A central purchasing office equips state repair workshops and technical colleges with robots that load lathes. It needs a three-jaw pneumatic gripper that bolts to the robot's wrist and centres round work, held from outside or inside. The jaws move together, in straight lines. Users fit their own fingers.

The grippers are bought by tender under a framework contract and stay in use for years at many sites. Each site's fitters must be able to renew the seals themselves, with standard sizes sold by more than one maker. Adapter plates, fingers and position switches are already in stock, so their interfaces are fixed.

The work is turned dry, in halls that can fall to −10 °C in winter.

| Need | Target or limit |
|---|---|
| Yearly volume | 400 |
| Travel of each jaw | 13 mm |
| Total grip at 6 bar, inward or outward, short fingers | 3,770 N |
| Work held by friction | 16 kg |
| Time to open or close | 0.19 s |
| Pull on one jaw, along the centre line | 3,300 N |
| Grip to withstand on long fingers | a third of the total on each jaw, 100 mm above its guide |
| Repeatability, same work gripped the same way | 0.05 mm |
| Air | filtered, 3 to 8 bar, two G1/8 ports |
| Room, without fingers and fittings | 200 mm circle, 90 mm high |
| Mass, without fingers | 2.6 kg |
| Protection | IP40 |
| Robot side | three screws on a 106 mm circle, M8 from the jaw side or M10 from the robot side; two 6 mm dowels 112 mm apart, square to one screw's radius |
| Finger side | two M6 screws a jaw, 28 mm apart, with 10 mm centring sleeves |
| Position | takes two 4 mm C-slot magnetic switches |

The designer's answer:

**What the grip has to do**

At 6 bar each jaw gives 3,770 / 3 = 1,257 N. Held 100 mm above the guide, that is 126 N m on the jaw. With a friction of 0.1 on the work, the grip carries 377 N. A 16 kg part weighs 157 N, which leaves (377 − 157) / 16 = 14 m/s² for lifting it.

There is a worse case for the drive: one jaw meets fixed work before the others and takes the whole piston force.

**1. One piston drives all three jaws.** Three radial cylinders would each need 1,257 / 0.6 = 2,095 mm², a 52 mm bore, and still a linkage to make them centre. One piston on the centre line couples the jaws by itself. Three bell cranks could turn its motion outward, but each adds a pivot and a line contact. I use a wedge with three slanted hooks, each in a T-slot in its jaw. The hooks pull as well as push, on flat faces.

**2. The bore is 90 mm.** The M10 holes on the 106 mm circle reach in to a radius of 48 mm. A 100 mm bore would cut into them. An 80 mm bore would give only about 3,020 N of grip. The rod is 18 mm, so the closing area is 6,107 mm², or 3,664 N at 6 bar.

**3. The hooks lean 34° from the centre line.** Allow 90 N for the seals and a friction of 0.1. Each newton on a hook's face then takes 0.642 N from the piston and leaves 0.699 N at the jaw after guide friction.
- Closing: 3,574 × 0.699 / 0.642 = 3,890 N. Opening gives about 3,960 N.
- At 45° the closing grip falls to about 2,510 N.
- At 25° the piston needs 28.4 mm of stroke. Cylinder and wedge room both grow by the extra 8.8 mm, and the gripper becomes 98 mm high.
- At 34° the stroke is 19.6 mm. One of 19.3 mm would do without play, but hook and guide take 0.12 mm and would leave each jaw 0.1 mm short of its 13 mm.

**4. The jaws run directly in the aluminium housing.** Each arm has two ribs, 7 mm proud, that enter grooves in the jaw's sides. Bolted steel ribs would wear less but add about 0.18 kg, and mass is already the hardest target.
- A pull of 3,300 N on two flanks, each 6.6 × 50 mm, gives 5.0 MPa.
- The 126 N m gives 6 × 125,700 / (12.8 × 50²) = 24 MPa at the ends of the upper flanks, which are 6.4 mm wide.

The upper flanks slope at 30°. The lower ones slope at 45°, so a stock dovetail cutter finishes them in the same holding.

**5. The wedge has its own bearings.** With one jaw loaded on closing, the hook pulls sideways with 4,300 N. The off-centre axial force takes back about 2,130 N, so each of two lands carries about 2.2 kN. Three lands, 12 mm wide, slide on flats 24 mm from the axis. A split acetal band guides the piston 38.5 mm below them. Its load is highest when one jaw alone opens against work: 3,727 × 30 / 38.5 = 2,900 N. At the closed end the bore's lead-in leaves 3.35 mm of the band's width bearing, so that is 10 MPa. Rod and piston rim touch only their seals.

The lands have 0.035 mm of play after coating. At −10 °C the aluminium closes on the steel by 24 × 12×10⁻⁶ × 30 = 0.009 mm.

**6. Jaws and wedge are case-hardened 16MnCr5.** At full opening only about 8.2 mm of hook length bears on the lips. At 8 bar that is 2,540 N on 2 × 2.6 × 8.2 mm, or 60 MPa, sliding. Only the working faces of hook and slot are ground, with 0.06 mm between them. The sides have 0.4 mm and don't bear.

**7. The stops are close to the cylinder's wall.** The piston lands on raised rings of 76 to 82 mm, so the stop load hardly bends the cover or the 5 mm roof. At 8 bar the air pushes on the cover with 5,200 N, 870 N for each of its six M5 screws. Tightened to 4.8 N m, each clamps with about 4,800 N.

**8. Air passages and switch slots are cut into the body.** Both G1/8 ports lie on one flat under the rear arm. Each meets a 4.2 mm upright drilling and a milled slot into the bore. A stroke in 0.19 s needs 0.66 l/s at working pressure, about 47 m/s in the drilling. The drillings start as M5 ports in the robot face, for feeding without hoses, and are otherwise plugged.

Two magnets in the piston lie behind two C-slots in a rear valley. A pin between rod and piston keeps them there. Two 10 mm channels in the front valley take leads.

**Making 400 a year**

- Housing: 6061-T6, turned from bar, milled, hard anodised. The twelve guide flanks and three wedge flats are finished in one holding, so they agree with each other. A casting would still need nearly all this machining.
- Jaws: milled from sawn blocks, T-slots broached, hardened, ground, nickel plated.
- Wedge: turned with its rod, milled, hardened, ground. It runs bare, in grease.
- Piston: 7075-T6, turned, milled, anodised.
- Base cover: 6061-T6, turned, with milled ears, hard anodised.
- Top plate: 2 mm stainless 304, laser-cut.
- Bought: X-rings, O-ring, ISO 10766 guide band, bonded washer, magnets, pin, screws and plugs, all in catalogue sizes; also two non-return valves, packed loose with each gripper.

**Getting the hooks behind the lips**

1. Grease the rod seal and fit it in the roof. Start the jaws in their arms.
2. Press the pin into the rod. Lower the wedge until it stands 27.2 mm above its closed position.
3. Push in each jaw until its slot's floor stops on the hook, 18.3 mm out from closed. Push the wedge home; it draws the jaws in.
4. Fit the top plate, 2 N m. It backs the wedge for the next step.
5. Push the piston, with magnets, seal and band, onto rod and pin from below. Hold it with a peg key and tighten the M8 screw over its bonded washer to 20 N m.
6. Fit the cover with its O-ring, then the plugs. Test for leaks at 8 bar.

Before any seal is renewed, take out the work, shut off the air and open both hand vents: the non-return valves keep pressure in the cylinder, and it would throw the cover off. For a new piston seal, only the cover and piston come off. The rod seal also needs the top plate and wedge out.

**Check against the brief**

| Target | Verdict |
|---|---|
| 400 a year | Not shown: no process needs a die or mould, but the machine hours for each gripper are to be worked out |
| 13 mm travel | Met by calculation: 19.6 × tan 34° = 13.22, less 0.07 play at the hook and 0.05 from the guide, is 13.1 mm |
| 3,770 N grip | Not shown: calculation gives 3,890 N closing and 3,960 N opening, but with a friction of 0.12 instead of 0.1 closing falls to about 3,640 N; to be measured before release, and if it is short the hooks must lean less, with a longer stroke |
| 16 kg | Met for a straight lift with short fingers, 377 N against 157 N; long fingers and overhanging work to be tested |
| 0.19 s | To be tested with hoses, control valve and non-return valves |
| 3,300 N; grip at 100 mm | Flank pressures are 5.0 and 24 MPa; what the hard-anodised ribs bear in sliding is to be worked out, strength and wear to be tested |
| 0.05 mm repeatability | To be tested |
| 3 to 8 bar, G1/8 | Ports met; leak test at 8 bar; missed above 6 bar for one jaw alone on fixed work, which stays ruled out there until hooks and slots are stronger |
| 200 mm circle, 90 mm high | Met: 178 mm and 80.6 mm, jaws open or closed |
| 2.6 kg | Missed: estimated at 2.99 kg, to be weighed; the excess equals 144 cm³ of aluminium, too much for a few pockets, so the buyer must be asked whether the robots can carry more than 3 kg, as non-return valves and stronger hooks come on top |
| IP40 | To be tested: the gap between jaw shoulder and top plate is 0.8 mm, and the jaw's play adds less than 0.1 mm, so it stays under 0.9 mm against a probe of 1.0 mm; a shoulder 0.5 mm lower would let the probe in |
| −10 °C | Wedge play met; seals to be tested cold |
| Robot and finger sides | Met: three M8 or M10 on 106 mm, 6 mm dowel holes 112 mm apart and square to the front screw's radius; two M6 a jaw, 28 mm apart, under 10 mm sleeve seats |
| Switches | Slots met, two of 4.2 mm with a 3 mm mouth; switching to be tested |
| Seals renewed on site | Access met, with a peg key supplied; a second maker for each size to be confirmed |

**Weak spots; I accept all but the first and last**

- The wedge doesn't lock itself. If the air fails, the grip goes. Each port in use needs a pilot-operated non-return valve with a hand vent, so I supply two with every gripper, for the G1/8 ports and narrower than the 20 mm between them. Where the M5 ports are used instead, each needs such a valve in its line. Holding time and the 0.19 s must be tested with them.
- Guide friction rises with finger length, so long fingers grip with less than 3,770 N.
- The ribs are part of the housing. Worn guides mean a new housing.
- A side load that changes direction can shift the work by the play in lands and hooks.
- One jaw alone on fixed work at 6 bar brings the hook's roots and the slot's corners to an estimated 800 MPa, close to what the hardened case bears. Users should avoid it as a regular duty. At 8 bar it would be about 1,070 MPa, so it is ruled out above 6 bar. Work in a chuck can cause it at every pick, so hooks and slots need larger radii or thicker sections, worked out against fatigue with one jaw alone at 8 bar; that may add mass.

**Open points, not yet in the model that follows**

- Stronger hooks and the holding test with the non-return valves hold up release, because work could fall.
- The two non-return valves and the peg key have still to go into the parts list.
- The buyer's answer on mass and the grip measurement hold up release too, because the brief sets those limits.

design.py (build123d, millimetres) builds the pieces and their assembly, and ends with product, the parts list, where each made piece names the folder of its shop programs. Its other words: bodies: what moves as one, the first standing still; joins: how the copies of a body hold; joints: a tree, each at 0 in the pose drawn; flexible: thin and springy; stops: copies that meet at the end of a range; loops: pins that close a linkage; order: each copy with the way it comes from, and how far; show: about six seconds of the product at work; stands: false if it is held, hung or bolted down; mounted: what a wall, door or bench holds; along: threaded on before the wire is fixed; yearly: how many are made in a year; spec: the ratings, loads, sizes and flows of such a product; aside: pushed off its place meanwhile; drives: what moves each axis; tools: tool points with their payload.

FILE: design.py
"""Three-jaw concentric pneumatic gripper: one double-acting piston drives three jaws through a hooked wedge."""

import math

from build123d import *


# Housing, outside
BODY_D = 125
HEIGHT = 78.1
ARM_ANGLES = (90, 210, 330)
VALLEY_ANGLES = (270, 30, 150)
ARM_Z = 37.5
ARM_W = 70
ARM_TIP = 84
TIP_R = 6.5
VALLEY_R = 20
LEDGE_Z = 52.5
BLEND_R = 12

# Guides: a trapezoid rib on each wall of a groove; only the flanks bear
GUIDE_Z = 62.8
GROOVE_W = 35
FLOOR_Z = 47.8
RIB_GAP = 21
# Flanks: up or down, height at the crest, slope, and the x on the jaw at which its lead-in ends
UPPER_FLANK = (1, 4.75, 30, 11)
LOWER_FLANK = (-1, 3.5, 45, 17)
FLANKS = (UPPER_FLANK, LOWER_FLANK)
FLANK_LEAD = 8  # degrees
GUIDE_PLAY = 0.05  # on each flank, 0.03 after coating

# Wedge room: a flat in each valley guides the wedge
ROOM_FLAT, ROOM_END, ROOM_R = 24, 22, 8.5

# Channels for leads, each with a notch at the robot face
CHANNEL_SPREAD = 13
CHANNEL_ANGLES = (VALLEY_ANGLES[0] - CHANNEL_SPREAD, VALLEY_ANGLES[0] + CHANNEL_SPREAD)
CHANNEL_R = 57
CHANNEL_D = 10
MOUTH_W, MOUTH_X = 7, 14
NOTCH_W = 11.5
NOTCH_H = 9

# Two standard C-slots for 4 mm magnetic switches, sunk in a rear valley: x runs out along that valley
SWITCH_ANGLE = VALLEY_ANGLES[1]
SWITCH_X, SWITCH_Y = 51.5, 13
SWITCH_D, SWITCH_MOUTH, SWITCH_DEPTH = 4.2, 3, 2.4
SWITCH_ACCESS_W = 8  # for the key of the switch's clamp screw
SWITCH_R = math.hypot(SWITCH_X, SWITCH_Y)
SWITCH_ANGLES = tuple(SWITCH_ANGLE + s * math.degrees(math.atan2(SWITCH_Y, SWITCH_X)) for s in (-1, 1))

# Threads: major diameter, pitch, tap drill
M4 = (4, 0.7, 3.3)
M5 = (5, 0.8, 4.2)
M6 = (6, 1, 5)
M8 = (8, 1.25, 6.8)
M10 = (10, 1.5, 8.5)
G18 = (9.73, 0.907, 8.8)  # G1/8, ISO 228
POINT_ANGLE = 140
LEAD_IN, SMALL_LEAD_IN = 0.5, 0.3

# Robot face: ISO 4762 M8 screws from above or M10 from below, and two ISO 8734 dowels
MOUNT_PCD = 106
MOUNT_CBORE_D = 14
MOUNT_SEAT_Z = 43.3
MOUNT_THREAD = 20
DOWEL_D, DOWEL_DEPTH, DOWEL_SPAN = 6, 20, 112  # H7
DOWEL_DRILL_D, DOWEL_DRILL = 5.8, 21.5

# Cylinder
BORE_D = 90
ENTRY_D = 91  # the bore is wider past the lower air slot, whose edges would shave the piston's seal
ROD_D = 18
ROD_PLAY = 0.03  # in the piston's seat
ROD_HOLE_D = 18.4  # the rod touches only its seal: the wedge's lands and the piston's band are the bearings
STROKE = 19.6  # play in hook and guide takes 0.12 from each jaw's travel
ROOF_R = 1  # between bore and roof
SEAL_LEAD, SEAL_LEAD_L = 0.5, 1.2  # tapers that seals are pushed over
X_RING_CORD, X_GROOVE_W = 2.62, 3  # on rod and piston, squeezed 15%
ROD_GROOVE_D, ROD_GROOVE_LAND = 22.4, 1

# Base cover, sunk in the robot face
COVER_Z = 0.2
COVER_SEAT_Z = 5
COVER_TOP_Z = 10
COVER_RECESS_D = ENTRY_D + 2 * SEAL_LEAD
COVER_GAP = 0.2
SPIGOT_PLAY = 0.15  # 0.09 after coating
EAR_ANGLES = (60, 120, 195, 240, 300, 345)  # clear of dowels and ports
EAR_PCD, EAR_W, EAR_TIP, EAR_R = 102, 18, 58.5, 5.5
EAR_HOLE_D, EAR_SINK_D, COVER_SCREW_HEAD_D = 5.5, 11.5, 11.2  # for ISO 10642 M5
EAR_THREAD, EAR_DRILL = 13, 16
COVER_RING_ID, COVER_RING_CORD = 87, 2  # squeezed 23%
COVER_GROOVE_D, COVER_GROOVE_W, COVER_GROOVE_Z = 87.9, 2.7, 7.6
HEAD_ROOM_D, HEAD_ROOM_DEPTH = 15, 7  # takes the piston screw's head

# Piston
PISTON_D = 89.4  # the rim stays clear of the bore
LOWER_LAND, MIDDLE_LAND, UPPER_LAND = 1.1, 1, 1.6
BAND_GROOVE_W, BAND_W, BAND_T, BAND_GAP = 4, 3.9, 1.55, 3  # a guide band to ISO 10766
BAND_PLAY = 0.08  # 0.04 after coating
PISTON_GROOVE_D = 85.5
STOP_ID, STOP_OD, LOWER_STOP_H, UPPER_STOP_H = 76, 82, 1.5, 1  # a ring on each face stops close to the cylinder's wall
DISH_ANGLES = (SWITCH_ANGLE - 90, SWITCH_ANGLE + 90)  # two curved pockets between hub and ring
DISH_PCD, DISH_SPAN, DISH_W, DISH_DEPTH, DISH_R = 54, 100, 20, 6.5, 3
ROD_SEAT_DEPTH = 3
PISTON_HOLE_D = 8.5
WASHER_SEAT_D, WASHER_SEAT_DEPTH = 15, 2.5
WASHER_ID, WASHER_OD, WASHER_T = 8.7, 14, 1
MAGNET_D, MAGNET_H, MAGNET_R = 8, 5, 37.5  # 8 mT in the C-slots, whose switches need 3
MAGNET_POCKET_D, MAGNET_POCKET_DEPTH = 8.1, 5.5  # the pockets also let the air through the upper ring
PIN_D, PIN_L, PIN_R, PIN_DEPTH = 2, 6, 6.3, 4
PIN_HOLE_D, PIN_HOLE_DEPTH, PIN_SINK_D = 2.1, 2.5, 3.5
# Two unequal holes underneath take the peg key that holds and clocks the piston, and let the air through the lower ring
PEG_HOLES = ((SWITCH_ANGLE, 7), (SWITCH_ANGLE + 180, 6))  # angle, diameter
PEG_R, PEG_DEPTH = 38, 4.5
BAND_GROOVE_D = BORE_D - BAND_PLAY - 2 * BAND_T
BAND_MIDDLE = LOWER_STOP_H + LOWER_LAND + BAND_GROOVE_W / 2
SEAL_MIDDLE = BAND_MIDDLE + BAND_GROOVE_W / 2 + MIDDLE_LAND + X_GROOVE_W / 2
RIM_TOP = SEAL_MIDDLE + X_GROOVE_W / 2 + UPPER_LAND
PISTON_H = RIM_TOP + UPPER_STOP_H
PISTON_Z = COVER_TOP_Z
ROOF_Z = PISTON_Z + PISTON_H + STROKE
ROD_GROOVE_Z = ROOF_Z + ROD_GROOVE_LAND
ROD_END_Z = PISTON_Z + RIM_TOP - ROD_SEAT_DEPTH

# Air: two G1/8 ports lie on one flat, half-way between the robot face and the rear arm.
# Each meets a riser, which starts as an M5 port in the base and opens into the bore through a slot.
PORT_X, PORT_Z = 10, 19
PORT_FACE_Y, PORT_FACE_H = 59.5, 20  # gives each port the wide sealing face of ISO 1179-1, 17.2 across
PORT_THREAD, PORT_DRILL = 7, 11
RISER_Y = 50.3
BASE_PORT_THREAD = 8.5
BASE_RECESS_D, BASE_RECESS_DEPTH = 8, 1.1  # for an O-ring 5 x 1.5
AIR_SLOT_D, AIR_SLOT_H, AIR_SLOT_Y = 25, 2.5, 38.5
PLUG_L, PLUG_Z = 5, 1.8
ENTRY_Z = COVER_TOP_Z - LEAD_IN + AIR_SLOT_H
# x, underside of the slot and top of the riser, for opening and for closing
AIRWAYS = ((-PORT_X, ENTRY_Z - AIR_SLOT_H, PORT_Z), (PORT_X, ROOF_Z - AIR_SLOT_H, ROOF_Z))

# Jaw: x from the gripper's axis when closed, z from the middle of the guide
JAW_W = 34.5
JAW_END = 72
JAW_BOTTOM = -14.7
JAW_SHOULDER = 14.5  # 0.8 below the top plate, to keep a 1 mm probe out
JAW_WAIST = 20
ROOT_R, ROOT_DEPTH = 1, 0.15  # run-out for the wheel at the root of each flank
PAD_W, PAD_L, PAD_TOP, PAD_ROOT_R, PAD_CORNER = 20, 44, 17.8, 0.5, 0.7
FINGER_PITCH = 28
SLEEVE_D, SEAT_DEPTH = 10, 3  # H7 seats for centring sleeves
SEAT_D = SLEEVE_D + 0.02  # as ground: 5 microns of nickel leave 10.01
FINGER_THREAD, FINGER_DRILL = 11, 14.5  # below the seat
JAW_NOSE, MITRE_GAP = 4.5, 0.5  # the jaws never meet; the user's fingers grip the work
GREASE_X, GREASE_Z, GREASE_L, GREASE_W, GREASE_DEPTH = 48, 0.8, 36, 4, 1
PAD_X = JAW_END - PAD_L / 2
FINGER_XS = (PAD_X - FINGER_PITCH / 2, PAD_X + FINGER_PITCH / 2)
JAW_POCKETS = ((52.5, 32, 22, 6.5), (50.5, 28, 14, 12), (PAD_X, 17, 14, 28))  # x, length, width, depth: they lighten the jaw from below
JAW_POCKET_R = 4.5

# Slanted T-slot and hook: depths are square to the working faces, from where the jaw's axis meets the piston's
WEDGE_ANGLE = 34
SLOT_FLOOR, SLOT_T, LIP_T = 19.5, 6, 4.5
SLOT_W, WEB_W = 15, 7
HOOK_ROOT_R = 0.5  # in the corners of the T-slot and at both ends of the web
HOOK_PLAY = 0.06  # across the working faces
HOOK_SIDE_PLAY = 0.4  # the sides don't bear, and aren't ground
HOOK_GAP, HOOK_CHAMFER = 0.5, 0.5  # between the lips and the wedge's core, and on the hook's long edges
NOSE_STEP, NOSE_STEP_X = 2, 11.5  # the lips end lower than the floor, so a jaw can be pushed in under the raised hook until the floor stops on it
LIP_LEAD_X, LIP_LEAD_DEPTH, LIP_LEAD_ANGLE = 8.4, 0.7, 30  # a vee across the nose leads the hook in behind the lips
SLOT_ROOF = SLOT_FLOOR - SLOT_T
LIP_FACE = SLOT_ROOF - LIP_T
HOOK_OUTER, HOOK_INNER = SLOT_FLOOR - HOOK_PLAY / 2, SLOT_ROOF + HOOK_PLAY / 2
HOOK_W, CORE_FACE = SLOT_W - HOOK_SIDE_PLAY, LIP_FACE - HOOK_GAP
SLOT_NECK = WEB_W + 2 * HOOK_ROOT_R + HOOK_SIDE_PLAY  # the lips stay clear of the web's roots
JAW_STROKE = STROKE * math.tan(math.radians(WEDGE_ANGLE))

# Wedge: z from the underside of its head
WEDGE_D, WEDGE_NOTCH_R = 66, 5.5
LAND_W = 12  # three ground lands between the hooks run on the flats of the wedge room
LAND_PLAY = 0.05  # on each land, 0.035 after coating
WEDGE_GAP = 0.5  # to the floor when closed and to the top plate when open
ROD_ROOT_R = 1.5
ROD_THREAD, ROD_DRILL = 17, 21
WEDGE_Z = FLOOR_Z + WEDGE_GAP
WEDGE_H = HEIGHT - WEDGE_GAP - STROKE - WEDGE_Z
ROD_L = WEDGE_Z - ROD_END_Z

# Top plate
PLATE_T = 2
PLATE_GAP = 0.8  # to the pads of the closed jaws
PLATE_SIDE = JAW_END - PAD_L - PLATE_GAP
PLATE_R = 18.5
PLATE_PCD = 57
PLATE_SINK_D = 9.4  # for ISO 14581 M4
PLATE_HOLE_D = 6.5  # leaves a land; the head's cone runs on into the housing
PLATE_CLEAR_D = 6
PLATE_THREAD, PLATE_DRILL = 10, 13

DOWN = (Align.CENTER, Align.CENTER, Align.MAX)
UP = (Align.CENTER, Align.CENTER, Align.MIN)


def polar(radius, angle, z=0):
    return (radius * math.cos(math.radians(angle)), radius * math.sin(math.radians(angle)), z)


def around(radius, angles, z=0):
    """Places on a circle, each with its x pointing outward."""
    return [Location(polar(radius, a, z), (0, 0, a)) for a in angles]


def point_length(d):
    return d / 2 / math.tan(math.radians(POINT_ANGLE / 2))


def flank_z(flank, y, play=0):
    """Height of a rib's flank over the middle of the guide, at y from the groove's middle."""
    way, crest, slope, _ = flank
    a = math.radians(slope)
    return way * (crest + (y - RIB_GAP / 2) * math.tan(a) + play / math.cos(a))


def root_centre(flank):
    """Middle of the run-out between the jaw's waist and a flank."""
    y = JAW_WAIST / 2 + ROOT_R - ROOT_DEPTH
    return y, flank_z(flank, y, GUIDE_PLAY - ROOT_R + ROOT_DEPTH)


def slope_plane(angle=0, z=0):
    """Across a hook: x is square to its working faces, and the normal runs up along them."""
    return Plane(Location((0, 0, z), (0, 0, angle)) * Rot(0, -WEDGE_ANGLE, 0))


def drilled(d, depth):
    """A blind hole with the drill's point, down from the current places."""
    Cylinder(d / 2, depth, align=DOWN, mode=Mode.SUBTRACT)
    with Locations((0, 0, -depth)):
        Cone(0, d / 2, point_length(d), align=DOWN, mode=Mode.SUBTRACT)


def sunk(d):
    """A 90 degree countersink, d across."""
    Cone(0, d / 2, d / 2, align=DOWN, mode=Mode.SUBTRACT)


def pocket(d, depth, proud):
    """A flat-bottomed hole, with a lead-in that runs on through what stands proud of the face."""
    Hole(d / 2, depth)
    with Locations((0, 0, -SMALL_LEAD_IN)):
        Cone(d / 2, d / 2 + SMALL_LEAD_IN + proud, SMALL_LEAD_IN + proud, align=UP, mode=Mode.SUBTRACT)


def tapped(thread, length, depth, mouth=None):
    major, _, core = thread
    drilled(core, depth)
    Cylinder(major / 2, length, align=DOWN, mode=Mode.SUBTRACT)
    sunk(mouth or major + LEAD_IN)


def corners(sketch):
    """A sketch's corners, in rings from the middle outward."""
    return sketch.vertices().group_by(lambda v: round(math.hypot(v.X, v.Y), 2))


def arm_outline(with_ledges=False):
    with BuildSketch() as outline:
        with Locations(*around(ARM_TIP / 2, ARM_ANGLES)):
            Rectangle(ARM_TIP, ARM_W)
        if with_ledges:
            Circle(BODY_D / 2)
        fillet(corners(outline)[0], BLEND_R if with_ledges else VALLEY_R)
        fillet(corners(outline)[-1], TIP_R)
    return outline.sketch


def guide_points():
    """The groove's section: across, and up from the middle of the guide."""
    wall, crest = GROOVE_W / 2, RIB_GAP / 2
    rib = [(y, flank_z(flank, y)) for flank, y in ((LOWER_FLANK, wall), (LOWER_FLANK, crest), (UPPER_FLANK, crest), (UPPER_FLANK, wall))]
    side = [(wall, FLOOR_Z - GUIDE_Z), *rib, (wall, HEIGHT - GUIDE_Z)]
    return side + [(-y, z) for y, z in reversed(side)]


def room_outline():
    with BuildSketch() as outline:
        RegularPolygon(ROOM_FLAT, 3, major_radius=False, rotation=ARM_ANGLES[0])
        RegularPolygon(ROOM_END, 3, major_radius=False, rotation=VALLEY_ANGLES[0], mode=Mode.INTERSECT)
        fillet(outline.vertices(), ROOM_R)
    return outline.sketch


def cover_outline(gap=0):
    """The cover's flange with its ears; with a gap, the recess that takes it."""
    with BuildSketch() as outline:
        Circle(COVER_RECESS_D / 2 - COVER_GAP + gap)
        with Locations(*around(EAR_TIP - EAR_W, EAR_ANGLES)):
            RectangleRounded(2 * (EAR_W + gap), EAR_W + 2 * gap, EAR_R + gap)
        fillet(corners(outline)[0], EAR_R - gap)
    return outline.sketch


def jaw_outline():
    mitre = math.radians(60)
    nose_y = (JAW_NOSE * math.sin(mitre) - MITRE_GAP) / math.cos(mitre)
    corner_x = (JAW_W / 2 * math.cos(mitre) + MITRE_GAP) / math.sin(mitre)
    side = [(JAW_END, JAW_W / 2), (corner_x, JAW_W / 2), (JAW_NOSE, nose_y)]
    with BuildSketch() as outline:
        Polygon(*side, *[(x, -y) for x, y in reversed(side)], align=None)
    return outline.sketch


def wedge_outline():
    with BuildSketch() as outline:
        with Locations(*around(WEDGE_D / 2, ARM_ANGLES)):
            Rectangle(WEDGE_D, HOOK_W)
        Circle(WEDGE_D / 2, mode=Mode.INTERSECT)
        with Locations(*around(0, VALLEY_ANGLES)):
            Rectangle(ROOM_FLAT - LAND_PLAY, LAND_W, align=(Align.MIN, Align.CENTER))
        fillet(corners(outline)[0], WEDGE_NOTCH_R)
    return outline.sketch


def dish_outline(angle):
    """A curved pocket in the piston, about that angle."""
    with BuildSketch() as outline:
        with BuildLine(mode=Mode.PRIVATE):
            arc = CenterArc((0, 0), DISH_PCD / 2, angle - DISH_SPAN / 2, DISH_SPAN)
        SlotArc(arc, DISH_W)
    return outline.sketch


def plate_outline():
    with BuildSketch() as outline:
        RegularPolygon(PLATE_SIDE, 3, major_radius=False, rotation=VALLEY_ANGLES[0])
        fillet(outline.vertices(), PLATE_R)
    return outline.sketch


def x_ring_section(inner_d, outer_d, cord):
    """Four lobes, unsqueezed, midway between the two diameters that they seal on."""
    lobe = 0.2 * cord
    pitch = cord - 2 * lobe
    with BuildSketch(Plane.XZ) as section:
        with Locations(((inner_d + outer_d) / 4, 0)):
            Rectangle(pitch + lobe, pitch + lobe)
            with GridLocations(pitch, pitch, 2, 2):
                Circle(lobe)
    return section.sketch


def make_housing():
    entry, bore, rod = ENTRY_D / 2, BORE_D / 2, ROD_HOLE_D / 2
    with BuildPart() as housing:
        Cylinder(BODY_D / 2, ARM_Z, align=UP)
        extrude(Pos(0, 0, ARM_Z) * arm_outline(with_ledges=True), LEDGE_Z - ARM_Z)
        extrude(Pos(0, 0, LEDGE_Z) * arm_outline(), HEIGHT - LEDGE_Z)

        # Wedge room with its lead-in
        extrude(Pos(0, 0, FLOOR_Z) * room_outline(), HEIGHT - FLOOR_Z, dir=(0, 0, 1), mode=Mode.SUBTRACT)
        chamfer(housing.faces().sort_by(Axis.Z)[-1].inner_wires()[0].edges(), LEAD_IN)

        # Guide grooves
        with BuildSketch(*[Plane((0, 0, GUIDE_Z), x_dir=polar(1, a + 90), z_dir=polar(1, a)) for a in ARM_ANGLES]):
            Polygon(*guide_points(), align=None)
        extrude(amount=ARM_TIP, mode=Mode.SUBTRACT)

        # Cylinder, rod hole and the rod seal's groove
        with BuildSketch(Plane.XZ) as cylinder:
            Polygon((0, COVER_SEAT_Z), (COVER_RECESS_D / 2, COVER_SEAT_Z), (entry, COVER_SEAT_Z + SEAL_LEAD_L), (entry, ENTRY_Z), (bore, ENTRY_Z + SEAL_LEAD_L),
                    (bore, ROOF_Z), (rod + SMALL_LEAD_IN, ROOF_Z), (rod, ROOF_Z + SMALL_LEAD_IN), (rod, FLOOR_Z - LEAD_IN), (rod + LEAD_IN, FLOOR_Z), (0, FLOOR_Z), align=None)
            fillet(cylinder.vertices().sort_by_distance((bore, ROOF_Z))[0], ROOF_R)
            with Locations((0, ROD_GROOVE_Z)):
                Rectangle(ROD_GROOVE_D / 2, X_GROOVE_W, align=Align.MIN)
        revolve(axis=Axis.Z, mode=Mode.SUBTRACT)

        # Recess and threads for the base cover
        extrude(cover_outline(COVER_GAP), COVER_SEAT_Z, mode=Mode.SUBTRACT)
        with Locations(*[Plane(polar(EAR_PCD / 2, a, COVER_SEAT_Z), z_dir=(0, 0, -1)) for a in EAR_ANGLES]):
            tapped(M5, EAR_THREAD, EAR_DRILL)

        # Channels and their notches
        with BuildSketch():
            with Locations(*around(CHANNEL_R, CHANNEL_ANGLES)):
                Circle(CHANNEL_D / 2)
            with Locations((-MOUTH_X, -CHANNEL_R), (MOUTH_X, -CHANNEL_R)):
                Rectangle(MOUTH_W, CHANNEL_D, align=(Align.CENTER, Align.MAX))
        extrude(amount=LEDGE_Z, mode=Mode.SUBTRACT)
        with BuildSketch():
            with Locations(*around(CHANNEL_R + NOTCH_W / 2, CHANNEL_ANGLES)):
                SlotCenterToCenter(NOTCH_W, NOTCH_W)
        extrude(amount=NOTCH_H, mode=Mode.SUBTRACT)

        # C-slots for the switches
        with BuildSketch():
            with Locations(*around(SWITCH_X, [SWITCH_ANGLE])):
                with Locations((0, -SWITCH_Y), (0, SWITCH_Y)):
                    Circle(SWITCH_D / 2)
                    Rectangle(SWITCH_DEPTH, SWITCH_MOUTH, align=(Align.MIN, Align.CENTER))
                    with Locations((SWITCH_DEPTH, 0)):
                        Rectangle(BODY_D / 2 - SWITCH_X, SWITCH_ACCESS_W, align=(Align.MIN, Align.CENTER))
        extrude(amount=LEDGE_Z, mode=Mode.SUBTRACT)

        # Mounting holes
        with Locations(*around(MOUNT_PCD / 2, VALLEY_ANGLES, LEDGE_Z)):
            CounterBoreHole(M10[2] / 2, MOUNT_CBORE_D / 2, LEDGE_Z - MOUNT_SEAT_Z, LEDGE_Z)
        with Locations(*[Plane(polar(MOUNT_PCD / 2, a), z_dir=(0, 0, -1)) for a in VALLEY_ANGLES]):
            Hole(M10[0] / 2, MOUNT_THREAD)
            sunk(M10[0] + LEAD_IN)
        with Locations(*[Plane((s * DOWEL_SPAN / 2, 0, 0), z_dir=(0, 0, -1)) for s in (-1, 1)]):
            drilled(DOWEL_DRILL_D, DOWEL_DRILL)
            Hole(DOWEL_D / 2, DOWEL_DEPTH)
            sunk(DOWEL_D + 2 * LEAD_IN)

        # Air ports, risers and slots
        with Locations((0, PORT_FACE_Y, PORT_Z)):
            Box(BODY_D, BODY_D / 2 - PORT_FACE_Y, PORT_FACE_H, align=(Align.CENTER, Align.MIN, Align.CENTER), mode=Mode.SUBTRACT)
        for x, slot_z, riser_z in AIRWAYS:
            with Locations(Plane((x, PORT_FACE_Y, PORT_Z), z_dir=(0, 1, 0))):
                tapped(G18, PORT_THREAD, PORT_DRILL)
            with Locations(Plane((x, RISER_Y, 0), z_dir=(0, 0, -1))):
                drilled(M5[2], riser_z)
                Hole(M5[0] / 2, BASE_PORT_THREAD)
                Hole(BASE_RECESS_D / 2, BASE_RECESS_DEPTH)
            with Locations((x, AIR_SLOT_Y, slot_z)):
                Cylinder(AIR_SLOT_D / 2, AIR_SLOT_H, align=UP, mode=Mode.SUBTRACT)

        # Threads for the top plate
        with Locations(*around(PLATE_PCD / 2, VALLEY_ANGLES, HEIGHT)):
            tapped(M4, PLATE_THREAD, PLATE_DRILL, PLATE_CLEAR_D)
    return housing.part


def make_jaw():
    side, waist = JAW_W / 2, JAW_WAIST / 2
    with BuildPart() as jaw:
        extrude(Pos(0, 0, JAW_BOTTOM) * jaw_outline(), JAW_SHOULDER - JAW_BOTTOM, dir=(0, 0, 1))
        with Locations((PAD_X, 0, JAW_SHOULDER)):
            Box(PAD_L, PAD_W, PAD_TOP - JAW_SHOULDER, align=UP)
        foot = jaw.edges().filter_by_position(Axis.Z, JAW_SHOULDER - 0.01, JAW_SHOULDER + 0.01)
        fillet([e for e in foot if abs(e.center().Y) <= PAD_W / 2 + 0.01 and JAW_END - PAD_L - 0.01 < e.center().X < JAW_END - 0.01], PAD_ROOT_R)
        with BuildSketch(Plane.XY.offset(JAW_SHOULDER)):
            with Locations(*[(PAD_X + i * (PAD_L / 2 + PAD_CORNER), j * (PAD_W / 2 + PAD_CORNER)) for i in (-1, 1) for j in (-1, 1)]):
                RegularPolygon(3 * PAD_CORNER, 4)
        extrude(amount=PAD_TOP - JAW_SHOULDER, mode=Mode.SUBTRACT)

        # Guide grooves
        edges = {flank: [(y, flank_z(flank, y, GUIDE_PLAY)) for y in (waist, side)] for flank in FLANKS}
        with BuildSketch(Plane.YZ):
            Polygon(*edges[LOWER_FLANK], *reversed(edges[UPPER_FLANK]), align=None)
            with Locations(*[root_centre(flank) for flank in FLANKS]):
                Circle(ROOT_R)
            mirror(about=Plane.YZ)
        extrude(amount=JAW_END, mode=Mode.SUBTRACT)

        # The flanks open out toward the nose, to find the ribs
        for flank in FLANKS:
            way, *_, lead_x = flank
            with BuildSketch(Plane.YZ.offset(lead_x)):
                Polygon((waist, 0), *edges[flank], (side, 0), align=None)
                mirror(about=Plane.YZ)
            extrude(amount=lead_x, dir=(-1, 0, way * math.tan(math.radians(FLANK_LEAD))), mode=Mode.SUBTRACT)

        # Step and lead-in over the lips
        lips, vee = JAW_SHOULDER - NOSE_STEP, LIP_LEAD_DEPTH / math.tan(math.radians(LIP_LEAD_ANGLE))
        with BuildSketch(Plane.XZ):
            Polygon((0, lips), (LIP_LEAD_X - vee, lips), (LIP_LEAD_X, lips - LIP_LEAD_DEPTH), (LIP_LEAD_X + vee, lips), (NOSE_STEP_X, lips), (NOSE_STEP_X, JAW_SHOULDER), (0, JAW_SHOULDER), align=None)
        extrude(amount=side, both=True, mode=Mode.SUBTRACT)

        # Slanted face and T-slot for the hook
        with BuildSketch(slope_plane()):
            with Locations((LIP_FACE, 0)):
                Rectangle(JAW_W, JAW_W + 2, align=(Align.MAX, Align.CENTER))
                Rectangle(LIP_T, SLOT_NECK, align=(Align.MIN, Align.CENTER))
            with Locations((SLOT_ROOF, 0)):
                RectangleRounded(SLOT_T, SLOT_W, HOOK_ROOT_R, align=(Align.MIN, Align.CENTER))
        extrude(amount=JAW_END, both=True, mode=Mode.SUBTRACT)

        # Grease slots and pockets
        with BuildSketch(Plane.XZ.offset(waist), Plane.XZ.offset(-waist)):
            with Locations((GREASE_X, GREASE_Z)):
                SlotOverall(GREASE_L, GREASE_W)
        extrude(amount=GREASE_DEPTH, both=True, mode=Mode.SUBTRACT)
        for x, length, width, depth in JAW_POCKETS:
            with BuildSketch(Plane.XY.offset(JAW_BOTTOM)):
                with Locations((x, 0)):
                    RectangleRounded(length, width, JAW_POCKET_R)
            extrude(amount=depth, mode=Mode.SUBTRACT)

        # Finger screws, each under a seat for a centring sleeve
        with Locations(*[(x, 0, PAD_TOP) for x in FINGER_XS]):
            Hole(SEAT_D / 2, SEAT_DEPTH)
            Cone(SEAT_D / 2, SEAT_D / 2 + LEAD_IN, LEAD_IN, align=DOWN, mode=Mode.SUBTRACT)
            with Locations((0, 0, -SEAT_DEPTH)):
                tapped(M6, FINGER_THREAD, FINGER_DRILL)
    return jaw.part


def make_wedge():
    """Three hooks on three webs, and three guide lands between them, in one piece with the piston rod"""
    rod = (ROD_D - ROD_PLAY) / 2
    with BuildPart() as wedge:
        extrude(wedge_outline(), WEDGE_H)
        chamfer(wedge.edges().group_by(Axis.Z)[0], LEAD_IN)
        with BuildSketch(*[slope_plane(a, GUIDE_Z - WEDGE_Z) for a in ARM_ANGLES]):
            with Locations((HOOK_OUTER, 0)):
                Rectangle(WEDGE_D / 2, 2 * HOOK_W, align=(Align.MIN, Align.CENTER))
            with Locations(*[(CORE_FACE, s * (WEB_W + ROOM_FLAT) / 2) for s in (-1, 1)]):
                RectangleRounded(HOOK_INNER - CORE_FACE, ROOM_FLAT, HOOK_ROOT_R, align=(Align.MIN, Align.CENTER))
            with Locations(*[(x, s * (HOOK_W / 2 + HOOK_CHAMFER)) for x in (HOOK_INNER - HOOK_CHAMFER, HOOK_OUTER + HOOK_CHAMFER) for s in (-1, 1)]):
                RegularPolygon(3 * HOOK_CHAMFER, 4)
        extrude(amount=WEDGE_D, both=True, mode=Mode.SUBTRACT)

        with BuildSketch(Plane.XZ):
            Polygon((0, 0), (0, -ROD_L), (rod - SEAL_LEAD, -ROD_L), (rod, SEAL_LEAD_L - ROD_L), (rod, -ROD_ROOT_R), (rod + ROD_ROOT_R, -ROD_ROOT_R), (rod + ROD_ROOT_R, 0), align=None)
            with Locations((rod + ROD_ROOT_R, -ROD_ROOT_R)):
                Circle(ROD_ROOT_R, mode=Mode.SUBTRACT)
        revolve(axis=Axis.Z)
        with Locations(Plane((0, 0, -ROD_L), z_dir=(0, 0, -1))):
            tapped(M8, ROD_THREAD, ROD_DRILL)
        with Locations(Plane((0, PIN_R, -ROD_L), z_dir=(0, 0, -1))):
            drilled(PIN_D, PIN_DEPTH)
    return wedge.part


def make_piston():
    """Its raised rings are the end stops"""
    rim = PISTON_D / 2
    with BuildPart() as piston:
        with Locations((0, 0, LOWER_STOP_H)):
            Cylinder(rim, RIM_TOP - LOWER_STOP_H, align=UP)
        chamfer(piston.edges().filter_by(GeomType.CIRCLE), SMALL_LEAD_IN)
        with BuildSketch():
            Circle(STOP_OD / 2)
            Circle(STOP_ID / 2, mode=Mode.SUBTRACT)
        extrude(amount=PISTON_H)
        with BuildSketch(Plane.XZ):
            for floor_d, middle, width in ((BAND_GROOVE_D, BAND_MIDDLE, BAND_GROOVE_W), (PISTON_GROOVE_D, SEAL_MIDDLE, X_GROOVE_W)):
                with Locations((floor_d / 2, middle)):
                    Rectangle(rim - floor_d / 2, width, align=(Align.MIN, Align.CENTER))
        revolve(axis=Axis.Z, mode=Mode.SUBTRACT)

        for angle in DISH_ANGLES:
            extrude(Pos(0, 0, RIM_TOP) * dish_outline(angle), DISH_DEPTH, dir=(0, 0, -1), mode=Mode.SUBTRACT)
            fillet(piston.edges(Select.LAST).group_by(Axis.Z)[0], DISH_R)

        with Locations((0, 0, RIM_TOP)):
            CounterBoreHole(PISTON_HOLE_D / 2, ROD_D / 2, ROD_SEAT_DEPTH)
            Cone(ROD_D / 2, ROD_D / 2 + LEAD_IN, LEAD_IN, align=DOWN, mode=Mode.SUBTRACT)
        Hole(WASHER_SEAT_D / 2, WASHER_SEAT_DEPTH)
        with Locations((0, PIN_R, RIM_TOP - ROD_SEAT_DEPTH)):
            drilled(PIN_HOLE_D, PIN_HOLE_DEPTH)
            sunk(PIN_SINK_D)
        with Locations(*around(MAGNET_R, SWITCH_ANGLES, RIM_TOP)):
            pocket(MAGNET_POCKET_D, MAGNET_POCKET_DEPTH, UPPER_STOP_H)
        for angle, d in PEG_HOLES:
            with Locations(Plane(polar(PEG_R, angle, LOWER_STOP_H), z_dir=(0, 0, -1))):
                pocket(d, PEG_DEPTH, LOWER_STOP_H)
    return piston.part


def make_base_cover():
    """Shuts the cylinder, just under the robot face"""
    spigot, top = (ENTRY_D - SPIGOT_PLAY) / 2, COVER_TOP_Z - COVER_Z
    with BuildPart() as cover:
        Cylinder(spigot, top, align=UP)
        chamfer(cover.edges().sort_by(Axis.Z)[-1], LEAD_IN)
        extrude(cover_outline(), COVER_SEAT_Z - COVER_Z)
        with BuildSketch(Plane.XZ):
            with Locations((COVER_GROOVE_D / 2, COVER_GROOVE_Z - COVER_Z)):
                Rectangle(spigot - COVER_GROOVE_D / 2, COVER_GROOVE_W, align=(Align.MIN, Align.CENTER))
        revolve(axis=Axis.Z, mode=Mode.SUBTRACT)
        with Locations((0, 0, top)):
            Hole(HEAD_ROOM_D / 2, HEAD_ROOM_DEPTH)
        with Locations(*[Plane(polar(EAR_PCD / 2, a), z_dir=(0, 0, -1)) for a in EAR_ANGLES]):
            CounterSinkHole(EAR_HOLE_D / 2, EAR_SINK_D / 2, top, 90)
    return cover.part


def make_top_plate():
    with BuildPart() as plate:
        extrude(plate_outline(), PLATE_T)
        with Locations(*around(PLATE_PCD / 2, VALLEY_ANGLES, PLATE_T)):
            CounterSinkHole(PLATE_HOLE_D / 2, PLATE_SINK_D / 2, PLATE_T, 90)
    return plate.part


def make_plate_screw():
    """ISO 14581 M4 x 10, with a T20 socket."""
    shank, head, length, tip = M4[0] / 2, 4.2, 10, 0.4
    with BuildPart() as screw:
        with BuildSketch(Plane.XZ):
            Polygon((0, 0), (0, -length), (shank - tip, -length), (shank, tip - length), (shank, shank - PLATE_SINK_D / 2), (head, head - PLATE_SINK_D / 2), (head, 0), align=None)
        revolve(axis=Axis.Z)
        with BuildSketch():
            Circle(1.97)
            with PolarLocations(2.2, 6):
                Circle(0.78, mode=Mode.SUBTRACT)
        extrude(amount=-1.5, mode=Mode.SUBTRACT)
    return screw.part


def make_cover_screw():
    """ISO 10642 M5 x 16"""
    shank, head, length, tip = M5[0] / 2, COVER_SCREW_HEAD_D / 2, 16, 0.5
    with BuildPart() as screw:
        with BuildSketch(Plane.XZ):
            Polygon((0, 0), (0, -length), (shank - tip, -length), (shank, tip - length), (shank, shank - head), (head, 0), align=None)
        revolve(axis=Axis.Z)
        with BuildSketch():
            RegularPolygon(1.5, 6, major_radius=False)
        extrude(amount=-2.2, mode=Mode.SUBTRACT)
    return screw.part


def make_piston_screw():
    """ISO 4762 M8 x 20"""
    with BuildPart() as screw:
        Cylinder(6.5, 8, align=UP)
        Cylinder(M8[0] / 2, 20, align=DOWN)
        rims = screw.edges().filter_by(GeomType.CIRCLE).sort_by(Axis.Z)
        chamfer([rims[0], rims[-1]], 0.6)
        with BuildSketch(Plane.XY.offset(8)):
            RegularPolygon(3, 6, major_radius=False)
        extrude(amount=-4.4, mode=Mode.SUBTRACT)
    return screw.part


def make_port_plug():
    """ISO 4026 M5 x 5, set in with sealant"""
    with BuildPart() as plug:
        Cylinder(M5[0] / 2, PLUG_L, align=DOWN)
        chamfer(plug.edges().sort_by(Axis.Z)[0], 0.6)
        with BuildSketch():
            RegularPolygon(1.25, 6, major_radius=False)
        extrude(amount=-2, mode=Mode.SUBTRACT)
    return plug.part


def make_sealing_washer():
    with BuildPart() as washer:
        Cylinder(WASHER_OD / 2, WASHER_T, align=UP)
        Hole(WASHER_ID / 2)
    return washer.part


def make_index_pin():
    """ISO 8752 spring pin; it keeps the magnets behind the C-slots"""
    with BuildPart() as pin:
        Cylinder(PIN_D / 2, PIN_L, align=UP)
        chamfer(pin.edges().filter_by(GeomType.CIRCLE), 0.2)
        Hole(PIN_D / 2 - 0.4)
        Box(PIN_D, 0.2, PIN_L, align=(Align.MIN, Align.CENTER, Align.MIN), mode=Mode.SUBTRACT)
    return pin.part


def make_magnet():
    """Neodymium disc for the switches"""
    with BuildPart() as magnet:
        Cylinder(MAGNET_D / 2, MAGNET_H, align=UP)
        chamfer(magnet.edges().filter_by(GeomType.CIRCLE), 0.2)
    return magnet.part


def make_piston_seal():
    """X-ring, stretched onto its groove"""
    with BuildPart() as ring:
        revolve(x_ring_section(PISTON_GROOVE_D, BORE_D, X_RING_CORD), Axis.Z)
    return ring.part


def make_guide_band():
    """A split acetal ring, sprung into its groove; with the wedge's lands it takes the side load of a single jaw"""
    with BuildPart() as band:
        Cylinder(BAND_GROOVE_D / 2 + BAND_T, BAND_W)
        Hole(BAND_GROOVE_D / 2)
        Box(BAND_GAP, BORE_D, BAND_W, align=(Align.CENTER, Align.MAX, Align.CENTER), mode=Mode.SUBTRACT)
    return band.part


def make_rod_seal():
    """X-ring in the cylinder's roof"""
    with BuildPart() as ring:
        revolve(x_ring_section(ROD_D - ROD_PLAY, ROD_GROOVE_D, X_RING_CORD), Axis.Z)
    return ring.part


def make_cover_ring():
    """O-ring on the cover's spigot"""
    with BuildPart() as ring:
        Torus((COVER_RING_ID + COVER_RING_CORD) / 2, COVER_RING_CORD / 2)
    return ring.part


if __name__ == "__main__":
    jaw, magnet, plug = make_jaw(), make_magnet(), make_port_plug()
    plate_screw, cover_screw = make_plate_screw(), make_cover_screw()
    flipped = (180, 0, 0)
    washer_z = PISTON_Z + WASHER_SEAT_DEPTH - WASHER_T
    cover_screw_z = COVER_Z + (EAR_SINK_D - COVER_SCREW_HEAD_D) / 2
    assembly = Compound(children=[
        Location((0, 0, 0)) * make_housing(),  # Housing-1
        *[place * jaw for place in around(0, ARM_ANGLES, GUIDE_Z)],  # Jaw
        Location((0, 0, WEDGE_Z)) * make_wedge(),  # Wedge-1
        Location((0, 0, PISTON_Z)) * make_piston(),  # Piston-1
        Location((0, 0, COVER_Z)) * make_base_cover(),  # Base cover-1
        Location((0, 0, HEIGHT)) * make_top_plate(),  # Top plate-1
        *[place * plate_screw for place in around(PLATE_PCD / 2, VALLEY_ANGLES, HEIGHT + PLATE_T)],  # Plate screw
        *[Location(polar(EAR_PCD / 2, a, cover_screw_z), flipped) * cover_screw for a in EAR_ANGLES],  # Cover screw
        *[Location((x, RISER_Y, PLUG_Z), flipped) * plug for x, *_ in AIRWAYS],  # Port plug
        Location((0, 0, washer_z), flipped) * make_piston_screw(),  # Piston screw-1
        Location((0, 0, washer_z)) * make_sealing_washer(),  # Sealing washer-1
        Location((0, PIN_R, ROD_END_Z + PIN_DEPTH - PIN_L)) * make_index_pin(),  # Index pin-1
        *[place * magnet for place in around(MAGNET_R, SWITCH_ANGLES, PISTON_Z + RIM_TOP - MAGNET_POCKET_DEPTH)],  # Magnet
        Location((0, 0, PISTON_Z + SEAL_MIDDLE)) * make_piston_seal(),  # Piston seal-1
        Location((0, 0, PISTON_Z + BAND_MIDDLE)) * make_guide_band(),  # Guide band-1
        Location((0, 0, ROD_GROOVE_Z + X_GROOVE_W / 2)) * make_rod_seal(),  # Rod seal-1
        Location((0, 0, COVER_GROOVE_Z)) * make_cover_ring(),  # Cover ring-1
    ])

WORKING_BAR, MOST_BAR, STROKE_SECONDS = 6, 8, 0.19
GRIP_NEWTONS = 3770  # the three jaws together, closing at the working pressure, with short fingers and a friction of 0.1
FINGER_REACH, AXIAL_NEWTONS = 100, 3300  # the full grip this far above a guide gives its rated moment; the rated pull along the axis
CLOSING_AREA = math.pi / 4 * (BORE_D**2 - ROD_D**2)
JAWS = [(f"jaw {n}", f"Jaw-{n}", a) for n, a in enumerate(ARM_ANGLES, 1)]
HOOK_Z = WEDGE_Z + WEDGE_H / 2
HOOK_R = (SLOT_FLOOR - SLOT_T / 2) / math.cos(math.radians(WEDGE_ANGLE)) + (GUIDE_Z - HOOK_Z) * math.tan(math.radians(WEDGE_ANGLE))

product = {
    "name": "Three-jaw concentric pneumatic gripper",
    "yearly": 400,
    "pieces": {
        "Housing": {"folder": "housing", "material": "aluminium 6061-T6", "finish": "#404042 anodised aluminium"},
        "Jaw": {"folder": "jaw", "material": "case-hardening steel 16MnCr5", "finish": "#c0c0c0 nickel-plated steel"},
        "Wedge": {"folder": "wedge", "material": "case-hardening steel 16MnCr5", "finish": "ground steel"},
        "Piston": {"folder": "piston", "material": "aluminium 7075-T6", "finish": "#c4c6c8 anodised aluminium"},
        "Base cover": {"folder": "base_cover", "material": "aluminium 6061-T6", "finish": "#404042 anodised aluminium"},
        "Top plate": {"folder": "top_plate", "material": "stainless steel 304", "finish": "#dcdbd8 brushed stainless steel"},
        "Plate screw": {"bought": "countersunk Torx screw ISO 14581 M4x10", "material": "steel", "finish": "zinc steel", "grams": 1.2,
                        "threads": [{"male": True, "d": M4[0], "pitch": M4[1], "from": [0, 0, -2.7], "to": [0, 0, -10]}]},
        "Cover screw": {"bought": "ISO10642 M5x16"},
        "Port plug": {"bought": "ISO4026 M5x5"},
        "Piston screw": {"bought": "ISO4762 M8x20"},
        "Sealing washer": {"bought": "bonded sealing washer 8.7x14x1, steel and NBR", "material": "steel", "finish": "zinc steel", "grams": 0.6},
        "Index pin": {"bought": "spring pin ISO 8752 2x6", "material": "spring steel", "finish": "blackened steel", "grams": 0.1},
        "Magnet": {"bought": "MAGNET 8x5"},
        "Piston seal": {"bought": "X-ring 82.22x2.62 NBR 70", "material": "rubber NBR", "finish": "black rubber", "grams": 1.9},
        "Guide band": {"bought": "split piston guide ring ISO 10766, 90x4x1.55, acetal", "material": "acetal (POM)", "finish": "white plastic", "grams": 2.4, "flexible": True},
        "Rod seal": {"bought": "X-ring 17.86x2.62 NBR 70", "material": "rubber NBR", "finish": "black rubber", "grams": 0.4},
        "Cover ring": {"bought": "ORING 87x2", "material": "rubber NBR"},
    },
    "bodies": {
        "housing": ["Housing-1"],
        "piston": ["Piston-1", "Wedge-1", "Piston screw-1", "Sealing washer-1", "Index pin-1", "Magnet-1", "Magnet-2", "Piston seal-1", "Guide band-1"],
        **{body: [copy] for body, copy, _ in JAWS},
    },
    "joins": [
        ["Index pin-1", "Wedge-1", "press"], ["Magnet-1", "Piston-1", "glue"], ["Magnet-2", "Piston-1", "glue"],
        ["Piston screw-1", "Wedge-1", "glue"], ["Port plug-1", "Housing-1", "glue"], ["Port plug-2", "Housing-1", "glue"],
    ],
    "joints": [
        {"name": "piston", "type": "slide", "on": "housing", "moves": "piston", "at": [0, 0, ROOF_Z], "axis": [0, 0, 1], "range": [0, STROKE]},
        *[{"name": body, "type": "slide", "on": "housing", "moves": body, "at": polar(PAD_X, a, GUIDE_Z), "axis": polar(1, a), "range": [0, JAW_STROKE]} for body, _, a in JAWS],
    ],
    "loops": [{"between": [body, "piston"], "type": "slot", "at": polar(HOOK_R, a, HOOK_Z), "axis": polar(1, a + 90), "along": tuple(slope_plane(a).z_dir)} for body, _, a in JAWS],
    "stops": [{"joint": "piston", "at": 0, "between": ["Piston-1", "Base cover-1"]}, {"joint": "piston", "at": STROKE, "between": ["Piston-1", "Housing-1"]}],
    # Supply: filtered air at 3 to 8 bar from an outside 5/2 valve, 244 cm3 a cycle. The port at -x opens, the one at +x closes. Nothing electric is built in.
    "drives": [{"joint": "piston", "by": ["Housing-1", "Piston-1"], "rated": round(CLOSING_AREA * WORKING_BAR / 10), "peak": round(CLOSING_AREA * MOST_BAR / 10),
                "speed": round(STROKE / STROKE_SECONDS)}],
    "tools": [{"on": "Jaw-1", "at": polar(PAD_X, ARM_ANGLES[0], GUIDE_Z + PAD_TOP), "payload_kg": 16}],  # the user's fingers on all three jaws share it
    "order": [
        {"put": ["Housing-1"]},
        {"put": ["Rod seal-1"], "from": [0, 0, -1], "travel": 50},
        *[{"put": [copy], "from": polar(1, a), "travel": ARM_TIP} for _, copy, a in JAWS],
        {"group": "wedge", "steps": [{"put": ["Wedge-1"]}, {"put": ["Index pin-1"], "from": [0, 0, -1], "travel": 10}]},  # the pin goes toward the rear arm
        {"put": ["@wedge"], "from": [0, 0, 1], "travel": 70, "aside": {copy: polar(30, a) for _, copy, a in JAWS}},
        # The top plate goes on before the piston, and backs the wedge while the piston is pushed onto the rod
        {"put": ["Top plate-1"], "from": [0, 0, 1], "travel": 15},
        {"put": ["Plate screw-1", "Plate screw-2", "Plate screw-3"], "from": [0, 0, 1], "travel": 20},  # 2 N m, with medium threadlocker
        {"group": "piston", "steps": [{"put": ["Piston-1"]}, {"put": ["Magnet-1", "Magnet-2"], "from": [0, 0, 1], "travel": 10},
                                      {"put": ["Piston seal-1"], "from": [0, 0, 1], "travel": 12}, {"put": ["Guide band-1"], "from": [0, 0, -1], "travel": 12}]},
        {"put": ["@piston"], "from": [0, 0, -1], "travel": 30},  # on the peg key, with the larger hole toward the C-slots
        {"put": ["Sealing washer-1"], "from": [0, 0, -1], "travel": 20},
        {"put": ["Piston screw-1"], "from": [0, 0, -1], "travel": 40},  # 20 N m, against the peg key
        {"group": "cover", "steps": [{"put": ["Base cover-1"]}, {"put": ["Cover ring-1"], "from": [0, 0, 1], "travel": 10}]},
        {"put": ["@cover"], "from": [0, 0, -1], "travel": 20},
        {"put": [f"Cover screw-{n}" for n in range(1, len(EAR_ANGLES) + 1)], "from": [0, 0, -1], "travel": 25},  # 4.8 N m, with medium threadlocker
        {"put": ["Port plug-1", "Port plug-2"], "from": [0, 0, -1], "travel": 15},
    ],
    "show": [{"move": {"piston": STROKE}, "seconds": 1.5}, {"move": {"piston": 0}, "seconds": 1.5}, {"move": {"piston": STROKE}, "seconds": 1},
             {"move": {"piston": STROKE / 3}, "seconds": 1}, {"move": {"piston": 0}, "seconds": 1}],
    "stands": False,
    "mounted": ["Housing-1"],
    "spec": {
        "grams": 2600,
        "size": [None, None, GUIDE_Z + PAD_TOP],
        "ip": 40,
        "mates": [["Housing-1", "G1/8"], ["Housing-1", "M10"], ["Housing-1", f"PCD {MOUNT_PCD}"], ["Jaw-1", "M6"]],
        "work": [{"drive": "piston", "by": "fluid", "out": "jaw 1", "travel": 13, "newtons": GRIP_NEWTONS, "rated": round(CLOSING_AREA * WORKING_BAR / 10)}],
        "loads": [{"in": "Housing-1", "bar": MOST_BAR}, {"in": "Base cover-1", "bar": MOST_BAR},
                  {"on": "Base cover-1", "newtons": round(CLOSING_AREA * MOST_BAR / 10), "way": [0, 0, -1]},  # the piston on its closing stop
                  {"on": "Jaw-1", "newtons": AXIAL_NEWTONS, "way": [0, 0, 1], "at": polar(PAD_X, ARM_ANGLES[0], GUIDE_Z + PAD_TOP)},
                  *[{"on": copy, "newtons": GRIP_NEWTONS / 3, "way": polar(1, a), "at": polar(PAD_X, a, GUIDE_Z + FINGER_REACH)} for _, copy, a in JAWS]],
        "flows": [
            {"of": "air", "bar": MOST_BAR, "in": [-PORT_X, PORT_FACE_Y - 2, PORT_Z], "out": [0, -BORE_D / 3, COVER_TOP_Z + STROKE / 4], "open": {"piston": STROKE / 2}, "bore": 2.5},
            {"of": "air", "bar": MOST_BAR, "in": [PORT_X, PORT_FACE_Y - 2, PORT_Z], "out": [0, -BORE_D / 3, ROOF_Z - STROKE / 4], "open": {"piston": 0}, "bore": 2.5},
        ],
    },
}
